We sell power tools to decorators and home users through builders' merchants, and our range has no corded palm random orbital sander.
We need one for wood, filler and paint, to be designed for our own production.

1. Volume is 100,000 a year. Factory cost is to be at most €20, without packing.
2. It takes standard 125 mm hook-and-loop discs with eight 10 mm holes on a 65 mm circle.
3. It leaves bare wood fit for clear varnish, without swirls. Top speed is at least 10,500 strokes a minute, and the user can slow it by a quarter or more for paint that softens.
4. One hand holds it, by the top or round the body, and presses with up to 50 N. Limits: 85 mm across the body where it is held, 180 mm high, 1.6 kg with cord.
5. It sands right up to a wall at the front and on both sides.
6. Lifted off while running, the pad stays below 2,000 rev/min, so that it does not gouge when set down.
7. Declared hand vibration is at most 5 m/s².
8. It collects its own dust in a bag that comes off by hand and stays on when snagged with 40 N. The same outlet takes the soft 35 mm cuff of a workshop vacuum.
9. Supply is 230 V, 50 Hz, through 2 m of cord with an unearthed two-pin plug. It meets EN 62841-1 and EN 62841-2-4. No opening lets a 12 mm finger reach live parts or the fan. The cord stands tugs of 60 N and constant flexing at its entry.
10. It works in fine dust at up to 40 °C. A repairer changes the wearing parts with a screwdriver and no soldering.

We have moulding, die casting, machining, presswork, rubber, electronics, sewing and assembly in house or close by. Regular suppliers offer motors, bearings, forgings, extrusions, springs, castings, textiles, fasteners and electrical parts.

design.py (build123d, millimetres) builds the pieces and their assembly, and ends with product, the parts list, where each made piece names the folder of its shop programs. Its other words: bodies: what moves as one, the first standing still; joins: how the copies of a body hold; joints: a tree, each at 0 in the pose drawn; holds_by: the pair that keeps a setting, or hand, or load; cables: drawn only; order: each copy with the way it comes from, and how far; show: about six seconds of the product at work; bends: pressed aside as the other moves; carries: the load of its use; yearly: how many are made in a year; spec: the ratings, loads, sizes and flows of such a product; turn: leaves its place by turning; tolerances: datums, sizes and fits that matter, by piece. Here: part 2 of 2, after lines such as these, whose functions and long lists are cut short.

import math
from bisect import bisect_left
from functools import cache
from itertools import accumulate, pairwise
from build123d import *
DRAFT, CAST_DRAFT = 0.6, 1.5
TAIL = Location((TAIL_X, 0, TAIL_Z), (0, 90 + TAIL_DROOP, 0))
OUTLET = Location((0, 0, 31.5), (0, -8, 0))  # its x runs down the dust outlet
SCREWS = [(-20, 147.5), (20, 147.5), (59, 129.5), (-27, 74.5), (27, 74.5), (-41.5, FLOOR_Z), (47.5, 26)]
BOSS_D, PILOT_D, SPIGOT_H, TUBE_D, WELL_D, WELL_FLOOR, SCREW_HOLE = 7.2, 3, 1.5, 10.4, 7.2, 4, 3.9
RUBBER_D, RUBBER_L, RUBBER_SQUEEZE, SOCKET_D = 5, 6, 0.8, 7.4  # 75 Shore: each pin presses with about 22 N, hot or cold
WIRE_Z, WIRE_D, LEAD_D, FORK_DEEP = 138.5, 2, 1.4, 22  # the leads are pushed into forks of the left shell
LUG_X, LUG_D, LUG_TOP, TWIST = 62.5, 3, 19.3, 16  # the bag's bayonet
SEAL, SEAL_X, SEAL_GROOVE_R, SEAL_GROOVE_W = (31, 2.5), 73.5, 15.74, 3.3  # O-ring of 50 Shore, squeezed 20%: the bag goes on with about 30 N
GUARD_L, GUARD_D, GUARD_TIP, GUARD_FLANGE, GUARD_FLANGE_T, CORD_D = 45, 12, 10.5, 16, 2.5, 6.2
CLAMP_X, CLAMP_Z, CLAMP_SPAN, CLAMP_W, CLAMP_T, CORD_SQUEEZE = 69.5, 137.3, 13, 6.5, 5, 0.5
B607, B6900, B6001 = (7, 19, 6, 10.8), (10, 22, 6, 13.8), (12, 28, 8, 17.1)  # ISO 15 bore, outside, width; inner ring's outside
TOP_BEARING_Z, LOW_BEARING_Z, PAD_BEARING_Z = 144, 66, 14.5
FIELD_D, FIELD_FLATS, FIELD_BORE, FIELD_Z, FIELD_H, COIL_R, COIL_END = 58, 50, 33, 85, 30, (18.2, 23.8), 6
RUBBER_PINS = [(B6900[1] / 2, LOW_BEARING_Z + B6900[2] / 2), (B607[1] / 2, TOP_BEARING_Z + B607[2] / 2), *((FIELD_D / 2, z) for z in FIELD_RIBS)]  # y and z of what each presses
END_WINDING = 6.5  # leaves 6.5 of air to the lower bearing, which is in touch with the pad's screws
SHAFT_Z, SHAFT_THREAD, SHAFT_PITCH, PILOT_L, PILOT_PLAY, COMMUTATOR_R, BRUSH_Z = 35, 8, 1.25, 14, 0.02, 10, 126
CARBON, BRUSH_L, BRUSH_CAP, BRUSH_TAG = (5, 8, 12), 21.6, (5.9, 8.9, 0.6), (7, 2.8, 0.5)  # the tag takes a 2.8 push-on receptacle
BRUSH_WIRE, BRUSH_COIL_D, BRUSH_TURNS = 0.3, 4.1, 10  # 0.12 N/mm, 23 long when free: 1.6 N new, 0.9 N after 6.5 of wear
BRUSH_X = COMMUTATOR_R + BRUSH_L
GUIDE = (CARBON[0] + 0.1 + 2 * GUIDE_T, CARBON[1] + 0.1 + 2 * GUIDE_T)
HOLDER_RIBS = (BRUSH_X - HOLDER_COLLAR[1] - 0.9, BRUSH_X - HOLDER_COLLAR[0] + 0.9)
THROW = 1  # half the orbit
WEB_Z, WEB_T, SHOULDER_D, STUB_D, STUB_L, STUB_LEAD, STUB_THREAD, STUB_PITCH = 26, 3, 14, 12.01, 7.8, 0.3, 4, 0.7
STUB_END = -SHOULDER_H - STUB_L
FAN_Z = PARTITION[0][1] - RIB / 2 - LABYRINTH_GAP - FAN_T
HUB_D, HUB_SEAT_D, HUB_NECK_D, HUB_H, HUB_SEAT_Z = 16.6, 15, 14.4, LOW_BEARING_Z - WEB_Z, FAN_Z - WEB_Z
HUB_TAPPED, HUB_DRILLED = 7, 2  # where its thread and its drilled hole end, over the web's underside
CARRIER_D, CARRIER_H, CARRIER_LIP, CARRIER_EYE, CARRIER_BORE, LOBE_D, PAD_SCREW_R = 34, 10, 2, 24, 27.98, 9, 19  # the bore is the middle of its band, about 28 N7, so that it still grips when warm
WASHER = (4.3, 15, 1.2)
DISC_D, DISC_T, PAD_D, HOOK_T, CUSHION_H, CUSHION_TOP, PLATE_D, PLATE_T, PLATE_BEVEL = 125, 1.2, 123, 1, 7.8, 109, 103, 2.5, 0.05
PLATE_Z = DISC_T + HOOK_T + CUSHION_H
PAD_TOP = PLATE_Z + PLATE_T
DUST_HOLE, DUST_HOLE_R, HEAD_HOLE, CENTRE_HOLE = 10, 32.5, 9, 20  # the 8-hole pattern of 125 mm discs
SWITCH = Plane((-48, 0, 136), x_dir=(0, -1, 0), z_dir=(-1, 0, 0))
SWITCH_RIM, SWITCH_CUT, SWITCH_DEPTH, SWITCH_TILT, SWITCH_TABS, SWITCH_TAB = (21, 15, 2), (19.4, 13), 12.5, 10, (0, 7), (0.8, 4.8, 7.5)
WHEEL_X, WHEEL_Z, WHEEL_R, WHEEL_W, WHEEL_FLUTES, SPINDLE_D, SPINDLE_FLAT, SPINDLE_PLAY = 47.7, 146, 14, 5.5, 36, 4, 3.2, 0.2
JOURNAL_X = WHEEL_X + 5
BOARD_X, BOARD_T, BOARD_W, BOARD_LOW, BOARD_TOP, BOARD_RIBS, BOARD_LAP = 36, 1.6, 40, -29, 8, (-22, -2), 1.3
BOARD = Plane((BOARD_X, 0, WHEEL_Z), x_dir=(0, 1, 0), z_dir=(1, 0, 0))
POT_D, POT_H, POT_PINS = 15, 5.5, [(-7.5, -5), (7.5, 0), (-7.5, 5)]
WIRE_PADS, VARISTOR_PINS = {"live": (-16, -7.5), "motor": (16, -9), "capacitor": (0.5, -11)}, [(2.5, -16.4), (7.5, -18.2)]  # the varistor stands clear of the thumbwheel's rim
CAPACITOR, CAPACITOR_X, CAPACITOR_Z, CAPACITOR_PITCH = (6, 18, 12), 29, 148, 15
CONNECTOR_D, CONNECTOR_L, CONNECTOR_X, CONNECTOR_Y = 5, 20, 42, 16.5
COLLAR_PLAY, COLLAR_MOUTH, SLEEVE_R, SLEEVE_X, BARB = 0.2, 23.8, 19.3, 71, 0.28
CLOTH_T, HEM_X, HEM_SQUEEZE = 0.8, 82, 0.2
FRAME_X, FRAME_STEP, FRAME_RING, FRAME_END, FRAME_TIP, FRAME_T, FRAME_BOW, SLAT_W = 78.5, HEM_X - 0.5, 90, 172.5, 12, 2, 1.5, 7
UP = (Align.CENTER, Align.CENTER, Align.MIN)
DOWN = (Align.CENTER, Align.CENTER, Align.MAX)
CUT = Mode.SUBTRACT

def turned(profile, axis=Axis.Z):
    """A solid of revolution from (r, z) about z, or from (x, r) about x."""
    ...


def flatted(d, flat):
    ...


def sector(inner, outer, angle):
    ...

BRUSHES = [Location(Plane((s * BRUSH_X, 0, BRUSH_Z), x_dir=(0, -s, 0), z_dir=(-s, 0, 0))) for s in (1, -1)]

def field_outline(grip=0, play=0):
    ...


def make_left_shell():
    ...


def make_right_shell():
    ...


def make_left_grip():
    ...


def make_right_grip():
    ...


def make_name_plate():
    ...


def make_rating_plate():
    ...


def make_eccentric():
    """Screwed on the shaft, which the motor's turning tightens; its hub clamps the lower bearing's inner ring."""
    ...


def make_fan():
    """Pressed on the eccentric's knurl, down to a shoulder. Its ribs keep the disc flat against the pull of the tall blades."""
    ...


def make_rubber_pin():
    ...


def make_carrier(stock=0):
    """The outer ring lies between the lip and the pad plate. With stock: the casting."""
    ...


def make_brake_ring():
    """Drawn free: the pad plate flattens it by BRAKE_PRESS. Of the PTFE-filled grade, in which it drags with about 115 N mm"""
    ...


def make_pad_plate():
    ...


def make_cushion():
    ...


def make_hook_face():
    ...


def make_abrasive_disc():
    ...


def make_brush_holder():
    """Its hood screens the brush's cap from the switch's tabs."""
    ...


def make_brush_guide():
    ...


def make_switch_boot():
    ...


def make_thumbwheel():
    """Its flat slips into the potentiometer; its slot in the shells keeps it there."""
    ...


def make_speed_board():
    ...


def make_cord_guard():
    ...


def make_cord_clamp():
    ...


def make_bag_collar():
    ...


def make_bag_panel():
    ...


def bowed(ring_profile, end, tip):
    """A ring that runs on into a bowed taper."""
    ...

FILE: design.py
def frame_core():
    r = COLLAR_MOUTH - CLOTH_T - FRAME_T
    return bowed([(FRAME_X, r), (FRAME_RING, r - 0.2)], FRAME_END - FRAME_T, FRAME_TIP - FRAME_T + 0.5)

def frame_form():
    hem, barb = COLLAR_MOUTH - CLOTH_T + HEM_SQUEEZE, COLLAR_MOUTH + BARB
    with BuildPart() as form:
        add(bowed([(FRAME_X, COLLAR_MOUTH - 0.2), (FRAME_STEP - 1, barb - 0.02), (FRAME_STEP, barb), (FRAME_STEP, hem), (FRAME_RING, hem - 0.1)], FRAME_END, FRAME_TIP))
        with BuildSketch(Plane.YZ.offset(FRAME_RING + 1)):  # windows between the slats
            with GridLocations(30 + SLAT_W, 30 + SLAT_W, 2, 2):
                Rectangle(30, 30)
        extrude(amount=FRAME_END - FRAME_RING, taper=-DRAFT, mode=CUT)
    return form.part


def make_bag_frame():
    with BuildPart() as frame:
        add(frame_form())
        add(frame_core(), mode=CUT)
    return frame.part


# ---- Bought parts
def make_field():
    with BuildPart() as field:
        with BuildSketch():
            add(field_outline())
            with BuildSketch(mode=CUT):  # coil slots and air passages
                Circle(COIL_R[1])
                Rectangle(FIELD_FLATS - 8, FIELD_D, mode=Mode.INTERSECT)
                Rectangle(20, FIELD_D, mode=CUT)
            for turn in (90, -90):
                add(sector(0, COIL_R[0], 110), rotation=turn)
            Circle(FIELD_BORE / 2, mode=CUT)
        extrude(amount=FIELD_H)
    return field.part


def make_field_coil():
    with BuildPart() as coil:
        with BuildSketch(Plane.XY.offset(-COIL_END)):
            add(sector(*COIL_R, 90), rotation=90)
        extrude(amount=FIELD_H + 2 * COIL_END)
        fillet(coil.edges().group_by(Axis.Z)[0] + coil.edges().group_by(Axis.Z)[-1], 1.5)
        Box(20, FIELD_D, FIELD_H, align=UP, mode=CUT)
    return coil.part


def make_armature():
    """The shaft is sleeved with resin from the lower bearing to the top one."""
    r, core, top, shoulder, pilot = B6900[0] / 2, FIELD_BORE / 2 - 0.5, FIELD_Z + FIELD_H, LOW_BEARING_Z + B6900[2], LOW_BEARING_Z - PILOT_L + 1
    thread, root, slip = SHAFT_THREAD / 2, SHAFT_THREAD / 2 - 0.8, r - PILOT_PLAY / 2
    with BuildPart() as armature:
        add(turned([(0, SHAFT_Z), (root, SHAFT_Z), (thread, SHAFT_Z + 0.8), (thread, pilot - 2.5), (root, pilot - 2), (root, pilot),  # M8, with its relief
                    (r - 0.4, pilot), (slip, pilot + 1), (slip, LOW_BEARING_Z - 1), (r, LOW_BEARING_Z), (r, shoulder), (6.5, shoulder),
                    (6.5, FIELD_Z - END_WINDING), (core - 5, FIELD_Z - END_WINDING), (core - 1.5, FIELD_Z - 3),
                    (core - 1.5, FIELD_Z), (core, FIELD_Z), (core, top), (core - 1.5, top), (core - 1.5, top + 3), (COMMUTATOR_R, top + END_WINDING),
                    (COMMUTATOR_R, BRUSH_Z + 5), (4.5, BRUSH_Z + 5), (4.5, TOP_BEARING_Z), (B607[0] / 2, TOP_BEARING_Z), (B607[0] / 2, TOP_BEARING_Z + B607[2]), (0, TOP_BEARING_Z + B607[2])]))
    return armature.part


def make_outlet_seal():
    with BuildPart() as seal:
        Torus(sum(SEAL) / 2, SEAL[1] / 2)
    return seal.part


def ring(inside, outside, height):
    with BuildPart() as part:
        Cylinder(outside / 2, height, align=UP)
        Cylinder(inside / 2, height, align=UP, mode=CUT)
    return part.part


def bearing_rings(size):
    bore, outside, width, shoulder = size
    return ring(bore, shoulder, width), ring(shoulder + 0.5, outside, width)


def make_brush_cap():
    with BuildPart() as cap:
        Box(*BRUSH_CAP, align=UP)
        fillet(cap.edges().filter_by(Axis.Z), 1)
        length, width, t = BRUSH_TAG
        edge = GUIDE[0] / 2 + 0.1
        with BuildSketch(Plane.XZ):  # the tag is cranked away from the rib behind the cap
            Polygon((0, 0), (edge + t, 0), (edge + t, 1), (edge + length, 1), (edge + length, 1 + t), (edge, 1 + t), (edge, t), (0, t), align=None)
        extrude(amount=width / 2, both=True)
    return cap.part


def make_brush_spring():
    rise = BRUSH_L - CARBON[2] - BRUSH_CAP[2] - BRUSH_WIRE
    with BuildPart() as spring:
        with BuildLine():
            coil = Helix(rise / BRUSH_TURNS, rise, BRUSH_COIL_D / 2, center=(0, 0, BRUSH_CAP[2] + BRUSH_WIRE / 2))
        with BuildSketch(Plane(origin=coil @ 0, z_dir=coil % 0)):
            Circle(BRUSH_WIRE / 2)
        sweep(is_frenet=True)
    return spring.part


def make_brush_carbon():
    """New: its flat end beds in on the commutator."""
    with BuildPart() as carbon:
        with Locations((0, 0, BRUSH_L)):
            Box(*CARBON, align=DOWN)
        chamfer(carbon.edges().filter_by(Axis.Z), 0.4)
    return carbon.part

def make_switch_body():
    long, wide = SWITCH_CUT[0] - 0.5, SWITCH_CUT[1] - 0.3
    with BuildPart() as switch:
        Box(*SWITCH_RIM, align=UP)
        fillet(switch.edges().filter_by(Axis.Z), 1)
        Box(long, wide, SWITCH_DEPTH, align=DOWN)
        with BuildSketch(Plane.XZ):  # snap wedges
            Polygon((long / 2, -1.5), (long / 2 + 0.7, -2.9), (long / 2, -8), align=None)
            mirror(about=Plane.YZ)
        extrude(amount=2.9, both=True)
        with Locations((0, 0, -4.6)):
            Box(long - 2, wide - 1.4, 10, align=UP, mode=CUT)
        with Locations((0, 0, 1)):
            Cylinder(0.65, wide - 0.5, rotation=(90, 0, 0), mode=CUT)
        with Locations(*((x, 0, -SWITCH_DEPTH) for x in SWITCH_TABS)):
            Box(*SWITCH_TAB, align=DOWN)
    return switch.part


def make_switch_rocker():
    r = 8.3
    rise = 1.3 + r * math.tan(math.radians(SWITCH_TILT))
    with BuildPart() as rocker:
        with BuildSketch(Plane.XZ):
            Circle(r)
            Polygon((0, 1.3), (r, rise), (r, -2), (-r, -2), (-r, rise), align=None, mode=Mode.INTERSECT)
        extrude(amount=SWITCH_CUT[1] / 2 - 1, both=True)
        Cylinder(0.6, SWITCH_CUT[1] - 0.9, rotation=(90, 0, 0))
    return rocker.part


def make_pot_body():
    with BuildPart() as pot:
        Cylinder(POT_D / 2, POT_H, align=UP)
        with Locations(*POT_PINS):
            Box(3, 3, 2, align=UP)
            Box(0.5, 1, BOARD_T + 1.5, align=DOWN)
        with Locations((0, 0, 0.5)):
            Cylinder(3.55, POT_H, align=UP, mode=CUT)
    return pot.part


def make_pot_rotor():
    with BuildPart() as rotor:
        Cylinder(3.5, POT_H - 0.5, align=UP)
        with BuildSketch(Plane.XY.offset(0.5)):
            add(flatted(SPINDLE_D, SPINDLE_FLAT))
        extrude(amount=POT_H, mode=CUT)
    return rotor.part


def make_capacitor():
    with BuildPart() as capacitor:
        Box(*CAPACITOR)
        fillet(capacitor.edges().filter_by(Axis.Z), 0.5)
    return capacitor.part


def make_plug():
    """CEE 7/16"""
    with BuildPart() as plug:
        for z, half, flat, high in ((0, 17.6, 13, 6.85), (19, 17.6, 13, 6.85), (34, 8.5, 5.5, 5)):
            with BuildSketch(Plane.XY.offset(z)):
                Polygon((-half, 0), (-flat, -high), (flat, -high), (half, 0), (flat, high), (-flat, high), align=None)
                fillet(vertices(), 2)
        loft(ruled=True)
        Cone(5.5, 4, 52, align=UP)
        with GridLocations(18.6, 0, 2, 1):
            Cylinder(2, 19, align=DOWN)
    return plug.part


def pan_screw(d, length, head_d, head_h, tapping=False):
    point = 0.8 * d if tapping else 0.12 * d
    with BuildPart() as screw:
        Cylinder(head_d / 2, head_h, align=UP)
        fillet(screw.edges().sort_by(Axis.Z)[-1], head_h / 2)
        add(turned([(0, 0), (d / 2, 0), (d / 2, point - length), (d * (0.1 if tapping else 0.39), -length), (0, -length)]))
        with Locations((0, 0, head_h)):
            for turn in (0, 90):
                Box(d, d / 5, head_h, rotation=(0, 0, turn), mode=CUT)
    return screw.part


PAD = Pos(-THROW, 0, 0)
PLUG = Plane((215, 125, 6.85), x_dir=(0.8, -0.6, 0), z_dir=(-0.6, -0.8, 0))
CLAMP = Plane((CLAMP_X, 0, CLAMP_Z), x_dir=(0, 0, 1), z_dir=(0, 1, 0))

if __name__ == "__main__":
    (top_inner, top_outer), (low_inner, low_outer), (pad_inner, pad_outer) = map(bearing_rings, (B607, B6900, B6001))
    coil, panel, holder, guide = make_field_coil(), make_bag_panel(), make_brush_holder(), make_brush_guide()
    cap, spring, carbon, rubber = make_brush_cap(), make_brush_spring(), make_brush_carbon(), make_rubber_pin()
    shell_screw, clamp_screw, pad_screw = pan_screw(3.5, 16, 6.6, 2.9, True), pan_screw(2.9, 13, 5.5, 2.4, True), pan_screw(4, 10, 8, 3.1)
    assembly = Compound(children=[
        Location() * make_left_shell(),  # Left shell-1
        Location() * make_right_shell(),  # Right shell-1
        Location() * make_left_grip(),  # Left grip-1
        Location() * make_right_grip(),  # Right grip-1
        Location() * make_name_plate(),  # Name plate-1
        Location() * make_rating_plate(),  # Rating plate-1
        *[Location((x, WELL_FLOOR, z), (-90, 0, 0)) * shell_screw for x, z in SCREWS],  # Shell screw
        Pos(0, 0, FIELD_Z) * make_field(),  # Motor field-1
        *[Location((0, 0, FIELD_Z), (0, 0, turn)) * coil for turn in (0, 180)],  # Field coil
        Location() * make_armature(),  # Motor armature-1
        *[at * holder for at in BRUSHES],  # Brush holder
        *[at * Pos(0, 0, BRUSH_CAP[2]) * guide for at in BRUSHES],  # Brush guide
        *[at * Rot(0, 0, turn) * cap for at, turn in zip(BRUSHES, (0, 180))],  # Brush cap
        *[at * spring for at in BRUSHES],  # Brush spring
        *[at * carbon for at in BRUSHES],  # Brush carbon
        Pos(0, 0, TOP_BEARING_Z) * top_inner,  # Top bearing inner-1
        Pos(0, 0, TOP_BEARING_Z) * top_outer,  # Top bearing outer-1
        Pos(0, 0, LOW_BEARING_Z) * low_inner,  # Lower bearing inner-1
        Pos(0, 0, LOW_BEARING_Z) * low_outer,  # Lower bearing outer-1
        *[Location((0, y - RUBBER_SQUEEZE, z), (-90, 0, 0)) * rubber for y, z in RUBBER_PINS],  # Rubber pin
        Pos(0, 0, FAN_Z) * make_fan(),  # Fan-1
        Pos(0, 0, WEB_Z) * make_eccentric(),  # Eccentric-1
        PAD * Pos(0, 0, PAD_BEARING_Z) * pad_inner,  # Pad bearing inner-1
        PAD * Pos(0, 0, PAD_BEARING_Z) * pad_outer,  # Pad bearing outer-1
        PAD * Pos(0, 0, PAD_BEARING_Z - WASHER[2]) * ring(*WASHER),  # Centre washer-1
        PAD * Location((0, 0, PAD_BEARING_Z - WASHER[2]), (180, 0, 0)) * pan_screw(STUB_THREAD, 12, 8, 3.1),  # Centre screw-1
        PAD * Pos(0, 0, PAD_TOP) * make_carrier(),  # Bearing carrier-1
        Location() * make_brake_ring(),  # Brake ring-1
        PAD * Pos(0, 0, PLATE_Z) * make_pad_plate(),  # Pad plate-1
        PAD * Pos(0, 0, DISC_T + HOOK_T) * make_cushion(),  # Cushion-1
        PAD * Pos(0, 0, DISC_T) * make_hook_face(),  # Hook face-1
        PAD * make_abrasive_disc(),  # Abrasive disc-1
        *[PAD * at * Location((0, 0, PLATE_Z), (180, 0, 0)) * pad_screw for at in PolarLocations(PAD_SCREW_R, 4)],  # Pad screw
        SWITCH.location * make_switch_body(),  # Switch body-1
        SWITCH.location * Location((0, 0, 1), (0, -SWITCH_TILT, 0)) * make_switch_rocker(),  # Switch rocker-1
        SWITCH.location * make_switch_boot(),  # Switch boot-1
        BOARD.location * make_speed_board(),  # Speed board-1
        BOARD.location * Pos(0, 0, BOARD_T) * make_pot_body(),  # Potentiometer body-1
        BOARD.location * Pos(0, 0, BOARD_T + 0.5) * make_pot_rotor(),  # Potentiometer rotor-1
        BOARD.location * Pos(0, 0, WHEEL_X - BOARD_X) * make_thumbwheel(),  # Thumbwheel-1
        Pos(CAPACITOR_X, 0, CAPACITOR_Z) * make_capacitor(),  # Suppression capacitor-1
        Location((CONNECTOR_X, -CONNECTOR_Y, WIRE_Z), (0, 90, 0)) * ring(WIRE_D, CONNECTOR_D, CONNECTOR_L),  # Neutral connector-1
        TAIL * make_cord_guard(),  # Cord guard-1
        CLAMP.location * make_cord_clamp(),  # Cord clamp-1
        *[CLAMP.location * Pos(s * CLAMP_SPAN / 2, 0, CLAMP_T) * clamp_screw for s in (1, -1)],  # Clamp screw
        PLUG.location * make_plug(),  # Mains plug-1
        OUTLET * Location((SEAL_X, 0, 0), (0, 90, 0)) * make_outlet_seal(),  # Outlet seal-1
        OUTLET * make_bag_collar(),  # Bag collar-1
        OUTLET * make_bag_frame(),  # Bag frame-1
        *[OUTLET * Rot(turn, 0, 0) * panel for turn in (90, -90)],  # Bag panel
    ])


def copies(name, count):
    return [f"{name}-{k + 1}" for k in range(count)]


def made(name, material, finish, **more):
    return {name: {"folder": name.lower().replace(" ", "_"), "material": material, "finish": finish, **more}}


def bought(name, what, material, finish, grams, **more):
    return {name: {"bought": what, "material": material, "finish": finish, "grams": grams, **more}}


def wire(d, colour, *points):
    """A cable through the points; at each it heads from the point before to the point after."""
    points = [Vector(p) for p in points]
    ways = [(points[min(k + 1, len(points) - 1)] - points[max(k - 1, 0)]).normalized() for k in range(len(points))]
    return {"d": d, "finish": f"{colour} plastic", "through": [["housing", list(p), list(w)] for p, w in zip(points, ways)]}


def on(place, *point):
    return (Location(place) * Pos(*point)).position


def pad(name):
    return on(BOARD, *WIRE_PADS[name], 0)


def put(*names, way=(0, 1, 0), travel=60):
    return {"put": list(names), "from": list(way), "travel": travel}


def thread(male, d, pitch, x, z0, z1):
    return {"male": male, "d": d, "pitch": pitch, "from": [x, 0, z0], "to": [x, 0, z1]}


def through_forks(y):
    """From the rear to the front, well clear of the shaft."""
    return [(x, y, WIRE_Z) for x in (HOLDER_RIBS[0] + 4, HOLDER_RIBS[0] - 4, 4 - HOLDER_RIBS[0], -3 - HOLDER_RIBS[0])]


def to_brush(s):
    """Up between a holder's ribs, through the outer one's fork, and onto the cap's tag."""
    x, y, tag = sum(HOLDER_RIBS) / 2, LEAD_D / 2 - FORK_DEEP, BRUSH_X - 1.25
    return [(s * x, -15, UNDER_HOLDER + 0.5), (s * x, y + 1, BRUSH_Z - 3), (s * HOLDER_RIBS[1], y, BRUSH_Z), (s * (tag - 1), y + 2, BRUSH_Z), (s * tag, -GUIDE[0] / 2 - BRUSH_TAG[0], BRUSH_Z)]


MOTOR = "universal motor 230 V, 240 W, 12000 rpm, double insulated: 58 x 30 field with push-on tags, and armature with M8 end"
BRUSH = "motor carbon brush 5 x 8 x 12, with spring of 1.6 N and 0.12 N/mm, lead and tagged cap"
ROCKER = "tool rocker switch 21 x 15 with 4.8 push-on tabs, 1-pole, 250 V 6 A"
POT = "potentiometer 15 mm, 500k linear, 250 V, hollow rotor"
WHITE, BLACK, OLIVE = "#f0efec plastic", "#1b1b1e plastic", "#55502c plastic"
ABOVE, BELOW, LEFT, BEHIND = (0, 0, 1), (0, 0, -1), (0, -1, 0), tuple(on(OUTLET, 1, 0, 0) - OUTLET.position)
UNDER_HOLDER, SHEATH_END = FIELD_Z + FIELD_H + 1.7, (CLAMP_X - 5, 0, CLAMP_Z + 0.5)
NEUTRAL = (8, -19.5, FIELD_Z + FIELD_H + COIL_END)  # the second coil's tag
CONNECTOR_ENDS = [(CONNECTOR_X + x, -CONNECTOR_Y, WIRE_Z) for x in (0, CONNECTOR_L)]
CAPACITOR_LEADS = [(CAPACITOR_X - 2, s * CAPACITOR_PITCH / 2, CAPACITOR_Z - CAPACITOR[2] / 2) for s in (-1, 1)]
TAB_ENDS = [on(SWITCH, x, SWITCH_TAB[1] / 2, -SWITCH_DEPTH - SWITCH_TAB[2] / 2) for x in SWITCH_TABS]  # insulated flag receptacles

product = {
    "name": "Random orbital sander, 125 mm",
    "yearly": 100000,
    "pieces": {
        **made("Left shell", "PA6-GF30 V0", WHITE), **made("Right shell", "PA6-GF30 V0", WHITE), **made("Rubber pin", "rubber EPDM", "black rubber"),
        **made("Left grip", "TPE", "#202124 rubber"), **made("Right grip", "TPE", "#202124 rubber"),
        **made("Name plate", "PC", BLACK), **made("Rating plate", "PC", BLACK),
        **made("Brush holder", "PBT-GF30 V0", BLACK), **made("Brush guide", "brass C260", "brass"),
        **made("Fan", "PA6-GF30", "#b9ae84 plastic"),
        **made("Eccentric", "zinc", "zinc",
               threads=[thread(False, SHAFT_THREAD, SHAFT_PITCH, 0, HUB_H - PILOT_L, HUB_TAPPED), thread(False, STUB_THREAD, STUB_PITCH, -THROW, STUB_END, HUB_DRILLED)]),
        **made("Bearing carrier", "aluminium A380", "aluminium",
               threads=[{"male": False, "d": 4, "pitch": 0.7, "from": list(at.position), "to": list(at.position + (0, 0, CARRIER_H))} for at in PolarLocations(PAD_SCREW_R, 4)]),
        **made("Brake ring", "acetal (POM)", OLIVE, flexible=True), **made("Pad plate", "PA6-GF30", OLIVE),
        **made("Cushion", "foam", "#111111 plastic"), **made("Hook face", "fabric", "black fabric"),
        **made("Switch boot", "silicone", "#202124 rubber"), **made("Speed board", "FR4", "green plastic"),
        **made("Thumbwheel", "PC-ABS V0", WHITE), **made("Cord guard", "TPE", "#202124 rubber"), **made("Cord clamp", "PA6-GF30", BLACK),
        **made("Bag collar", "PP", BLACK), **made("Bag frame", "PP", BLACK), **made("Bag panel", "fabric", "#0e0e12 fabric"),
        **bought("Motor field", MOTOR, "silicon steel", "grey steel", 260), **bought("Field coil", MOTOR, "copper", "copper", 45),
        **bought("Motor armature", MOTOR, "steel", "steel", 290, threads=[thread(True, SHAFT_THREAD, SHAFT_PITCH, 0, SHAFT_Z, LOW_BEARING_Z - PILOT_L + 1)]),
        **bought("Brush cap", BRUSH, "brass", "brass", 0.3), **bought("Brush spring", BRUSH, "spring steel", "steel", 0.07, flexible=True),
        **bought("Brush carbon", BRUSH, "carbon graphite", "black", 0.8),
        **bought("Switch body", ROCKER, "pa66", BLACK, 2.8), **bought("Switch rocker", ROCKER, "pa66", BLACK, 0.9),
        **bought("Potentiometer body", POT, "pa66", BLACK, 1.5), **bought("Potentiometer rotor", POT, "pa66", WHITE, 0.3),
        **bought("Suppression capacitor", "X2 film capacitor 0.1 uF 275 V, 18 x 12 x 6, with insulated leads", "pp", "yellow plastic", 2),
        **bought("Neutral connector", "insulated push-on connector 2.8, blade and receptacle, 250 V 6 A", "pa66", "blue plastic", 0.8),
        **bought("Mains plug", "two-pin mains plug CEE 7/16, 250 V 2.5 A, on 2 m of cord 2 x 0.75 mm2", "pvc", BLACK, 124),
        **bought("Abrasive disc", "hook-and-loop abrasive disc 125 mm, 8 holes, P80", "card", "#ece6e4 fabric", 7),
        **bought("Centre washer", "large washer DIN 522, 4.3 x 15 x 1.2", "steel", "zinc steel", 1.5),
        **{f"{name} bearing {ring}": {"bought": f"BEARING {size}", "material": "steel", "finish": "steel", "grams": grams * share}
           for name, size, grams in (("Top", "607 2RS", 8), ("Lower", "6900 2RS", 10), ("Pad", "6001 2RS C3", 21)) for ring, share in (("inner", 0.25), ("outer", 0.75))},
        "Shell screw": {"bought": "TAPPING 3.5x16"}, "Clamp screw": {"bought": "TAPPING 2.9x13"},
        "Pad screw": {"bought": "ISO7045 M4x10"}, "Centre screw": {"bought": "ISO7045 M4x12"}, "Outlet seal": {"bought": "ORING 31x2.5"},
    },
    "bodies": {
        "housing": ["Left shell-1"],
        "rotor": ["Motor armature-1", "Top bearing inner-1", "Lower bearing inner-1", "Fan-1", "Eccentric-1", "Pad bearing inner-1", "Centre washer-1", "Centre screw-1"],
        "pad": ["Pad bearing outer-1", "Bearing carrier-1", "Pad plate-1", "Cushion-1", "Hook face-1", "Abrasive disc-1", *copies("Pad screw", 4)],
        "rocker": ["Switch rocker-1"],
        "thumbwheel": ["Thumbwheel-1", "Potentiometer rotor-1"],
    },
    "joins": [
        ["Left grip-1", "Left shell-1", "overmould"], ["Right grip-1", "Right shell-1", "overmould"],
        ["Name plate-1", "Left shell-1", "glue"], ["Rating plate-1", "Right shell-1", "glue"],
        *([pin, "Right shell-1", "press"] for pin in copies("Rubber pin", len(RUBBER_PINS))),
        ["Top bearing inner-1", "Motor armature-1", "press"], ["Lower bearing inner-1", "Motor armature-1", "press"],  # k5 seats, drawn at their nominal size
        ["Fan-1", "Eccentric-1", "press"], ["Pad bearing inner-1", "Eccentric-1", "press"], ["Pad bearing outer-1", "Bearing carrier-1", "press"],
        ["Centre screw-1", "Eccentric-1", "glue"], *([screw, "Bearing carrier-1", "glue"] for screw in copies("Pad screw", 4)),  # removable thread locker
        *([f"Brush holder-{k}", f"Brush guide-{k}", "overmould"] for k in (1, 2)),
        ["Cushion-1", "Pad plate-1", "overmould"], ["Hook face-1", "Cushion-1", "glue"],
        ["Abrasive disc-1", "Hook face-1", "linked"],  # hook and loop, which peels off by hand
        ["Potentiometer body-1", "Speed board-1", "solder"],
        ["Bag collar-1", "Outlet seal-1", "press"],
        ["Bag frame-1", "Bag collar-1", "snap"],
        ["Bag panel-1", "Bag panel-2", "sew"],
        *([panel, "Bag frame-1", "press"] for panel in copies("Bag panel", 2)),  # the frame's ring jams the hem in the collar
    ],
    "joints": [
        {"name": "motor", "type": "hinge", "on": "housing", "moves": "rotor", "at": [0, 0, LOW_BEARING_Z], "axis": BELOW},
        {"name": "spin", "type": "hinge", "on": "rotor", "moves": "pad", "at": [-THROW, 0, PAD_BEARING_Z], "axis": BELOW},
        {"name": "switch", "type": "hinge", "on": "housing", "moves": "rocker", "at": on(SWITCH, 0, 0, 1), "axis": ABOVE, "range": [0, 2 * SWITCH_TILT],
         "holds_by": ["Switch rocker-1", "Switch body-1"]},
        {"name": "speed", "type": "hinge", "on": "housing", "moves": "thumbwheel", "at": [WHEEL_X, 0, WHEEL_Z], "axis": [1, 0, 0], "range": [0, 270],
         "holds_by": ["Potentiometer rotor-1", "Potentiometer body-1"]},
    ],
    "bends": [["Brake ring-1", "Pad plate-1"]],
    "cables": [  # soldered to the board on the bench; every other end is pushed on before its part is laid in the left shell
        wire(CORD_D, "black", SHEATH_END, (CLAMP_X, 0, CLAMP_Z), on(TAIL, 0, 0, -9), on(TAIL, 0, 0, GUARD_L - 6), on(TAIL, 0, 0, GUARD_L + 2),
             (150, 14, 123), (156, 38, 85), (157, 48, 28), on(PLUG, 0, 0, 60), on(PLUG, 0, 0, 52)),  # the cord is 2 m long
        wire(WIRE_D, "brown", SHEATH_END, (64, -8, 140.5), (63.5, -17, 141.5), (57, -21, WIRE_Z), (JOURNAL_X - 4, -21, WIRE_Z), (37, -23, WIRE_Z + 1), *through_forks(-21),
             (-28, -15, 142), (-31.5, -8.5, 141.5), TAB_ENDS[1]),
        wire(WIRE_D, "brown", TAB_ENDS[0], (-30.5, -1.5, 142.5), (-25.5, -9, 140.5), *through_forks(-19)[::-1], (31, -16, WIRE_Z), pad("live")),
        wire(LEAD_D, "red", pad("motor"), (33.5, 13.5, 136), (32, -4, 135.5), (25, -10, 135.5), (21, -11, 131), (20.5, -11, 120), (20.5, -7, UNDER_HOLDER), (20, 8, UNDER_HOLDER), (14, 14, UNDER_HOLDER)),
        wire(LEAD_D, "red", (16, 16, UNDER_HOLDER), (22, 8, UNDER_HOLDER), (22.3, -8, UNDER_HOLDER), *to_brush(1)),
        wire(LEAD_D, "red", (-16, -16, UNDER_HOLDER), *to_brush(-1)),
        wire(WIRE_D, "blue", NEUTRAL, (9, -18, 133), *through_forks(-17)[1::-1], (28, -18, 135.5), (36.5, -22, 136), (40, -19, 137.5), CONNECTOR_ENDS[0]),
        wire(WIRE_D, "blue", CONNECTOR_ENDS[1], (64.5, -14, WIRE_Z - 0.5), (64, -6, CLAMP_Z), SHEATH_END),
        wire(1.2, "black", CAPACITOR_LEADS[0], (27.5, -6, 139), (32, -1, 137.5), pad("capacitor")),
        wire(1.2, "black", CAPACITOR_LEADS[1], (26.5, 5, 139.5), (24, -10, WIRE_Z), *through_forks(-15.3)[:2], (7, -16, 132), NEUTRAL),
    ],

    "order": [
        put("Left shell-1"), put("Left grip-1", way=LEFT),  # grips, brush holders and cushion are moulded in place, not put on
        *({"group": name, "steps": [put(f"Brush guide-{k}"), put(f"Brush holder-{k}", way=out), put(f"Brush cap-{k}", f"Brush spring-{k}", f"Brush carbon-{k}", way=out)]}
          for name, k, out in (("rear brush", 1, (1, 0, 0)), ("front brush", 2, (-1, 0, 0)))),
        {"group": "carrier", "steps": [put("Bearing carrier-1"), put("Pad bearing inner-1", "Pad bearing outer-1", way=BELOW)]},
        {"group": "impeller", "steps": [put("Eccentric-1"), put("Fan-1", way=ABOVE)]},
        {"group": "drive", "steps": [
            put("Motor armature-1", "Motor field-1", *copies("Field coil", 2)),
            put("Top bearing inner-1", "Top bearing outer-1", way=ABOVE), put("Lower bearing inner-1", "Lower bearing outer-1", way=BELOW),
            put("@impeller", way=BELOW), put("@carrier", way=BELOW), put("Centre washer-1", way=BELOW), put("Centre screw-1", way=BELOW)]},
        put("@drive", travel=80), put("@rear brush"), put("@front brush"),  # lifted out again, a holder lets go of its brush
        {"put": ["Brake ring-1"], "path": [[0, 8, 0], [0, 0, -30]]},
        put("Mains plug-1", way=ABOVE), put("Cord guard-1"), put("Neutral connector-1"),  # the guard is first threaded on the cord
        {"group": "switch", "steps": [put("Switch body-1", "Switch rocker-1"), put("Switch boot-1", way=(-1, 0, 0))]}, put("@switch"),
        {"group": "speed control", "steps": [put("Speed board-1"), put("Potentiometer body-1", "Potentiometer rotor-1", way=(1, 0, 0)), put("Thumbwheel-1", way=(1, 0, 0))]},
        put("@speed control"), put("Suppression capacitor-1"),
        put("Cord clamp-1"), put(*copies("Clamp screw", 2)),
        {"group": "cover", "steps": [put("Right shell-1"), put("Right grip-1"), put(*copies("Rubber pin", len(RUBBER_PINS)), way=LEFT)]},
        put("@cover", travel=80), put(*copies("Shell screw", len(SCREWS))),
        put("Name plate-1", way=LEFT), put("Rating plate-1"),
        {"group": "pad", "steps": [put("Pad plate-1"), put("Cushion-1", way=BELOW), put("Hook face-1", way=BELOW)]},
        put("@pad", way=BELOW), put(*copies("Pad screw", 4), way=BELOW), put("Abrasive disc-1", way=BELOW),
        {"group": "filter", "steps": [put("Bag frame-1"), put("Bag panel-1"), put("Bag panel-2", way=LEFT)]},
        {"group": "bag", "steps": [put("Bag collar-1"), put("@filter", way=BEHIND)]},
        put("Outlet seal-1", way=BEHIND), {**put("@bag", way=BEHIND), "turn": {"at": OUTLET.position, "axis": BEHIND, "angle": -TWIST}},
    ],
    "show": [
        {"move": {"speed": 200}, "seconds": 0.8},
        {"move": {"switch": 2 * SWITCH_TILT}, "seconds": 0.4},
        {"move": {"motor": 4320, "spin": -3960}, "seconds": 4.4, "steady": True},
        {"move": {"switch": 0}, "seconds": 0.4},
    ],
    "tolerances": {"Bearing carrier": {"features": [{"at": [0, 0, CARRIER_H / 2], "size": "JS7", "ra": 0.8}]}},
    "carries": [{"on": ["Left grip-1", "Right grip-1"], "newtons": 50}],
    "spec": {
        "volts": 230, "watts": 240, "grams": 1400,
        "flows": [{"of": "air", "in": on(PAD * Rot(0, 0, 22.5), DUST_HOLE_R, 0, 3), "out": on(OUTLET, FRAME_RING + 10, 0, 0), "bore": 8},  # dust
                  {"of": "air", "in": [5, -23, 134], "out": [0, -36.5, 54], "bore": 2}],  # cooling
    },
}
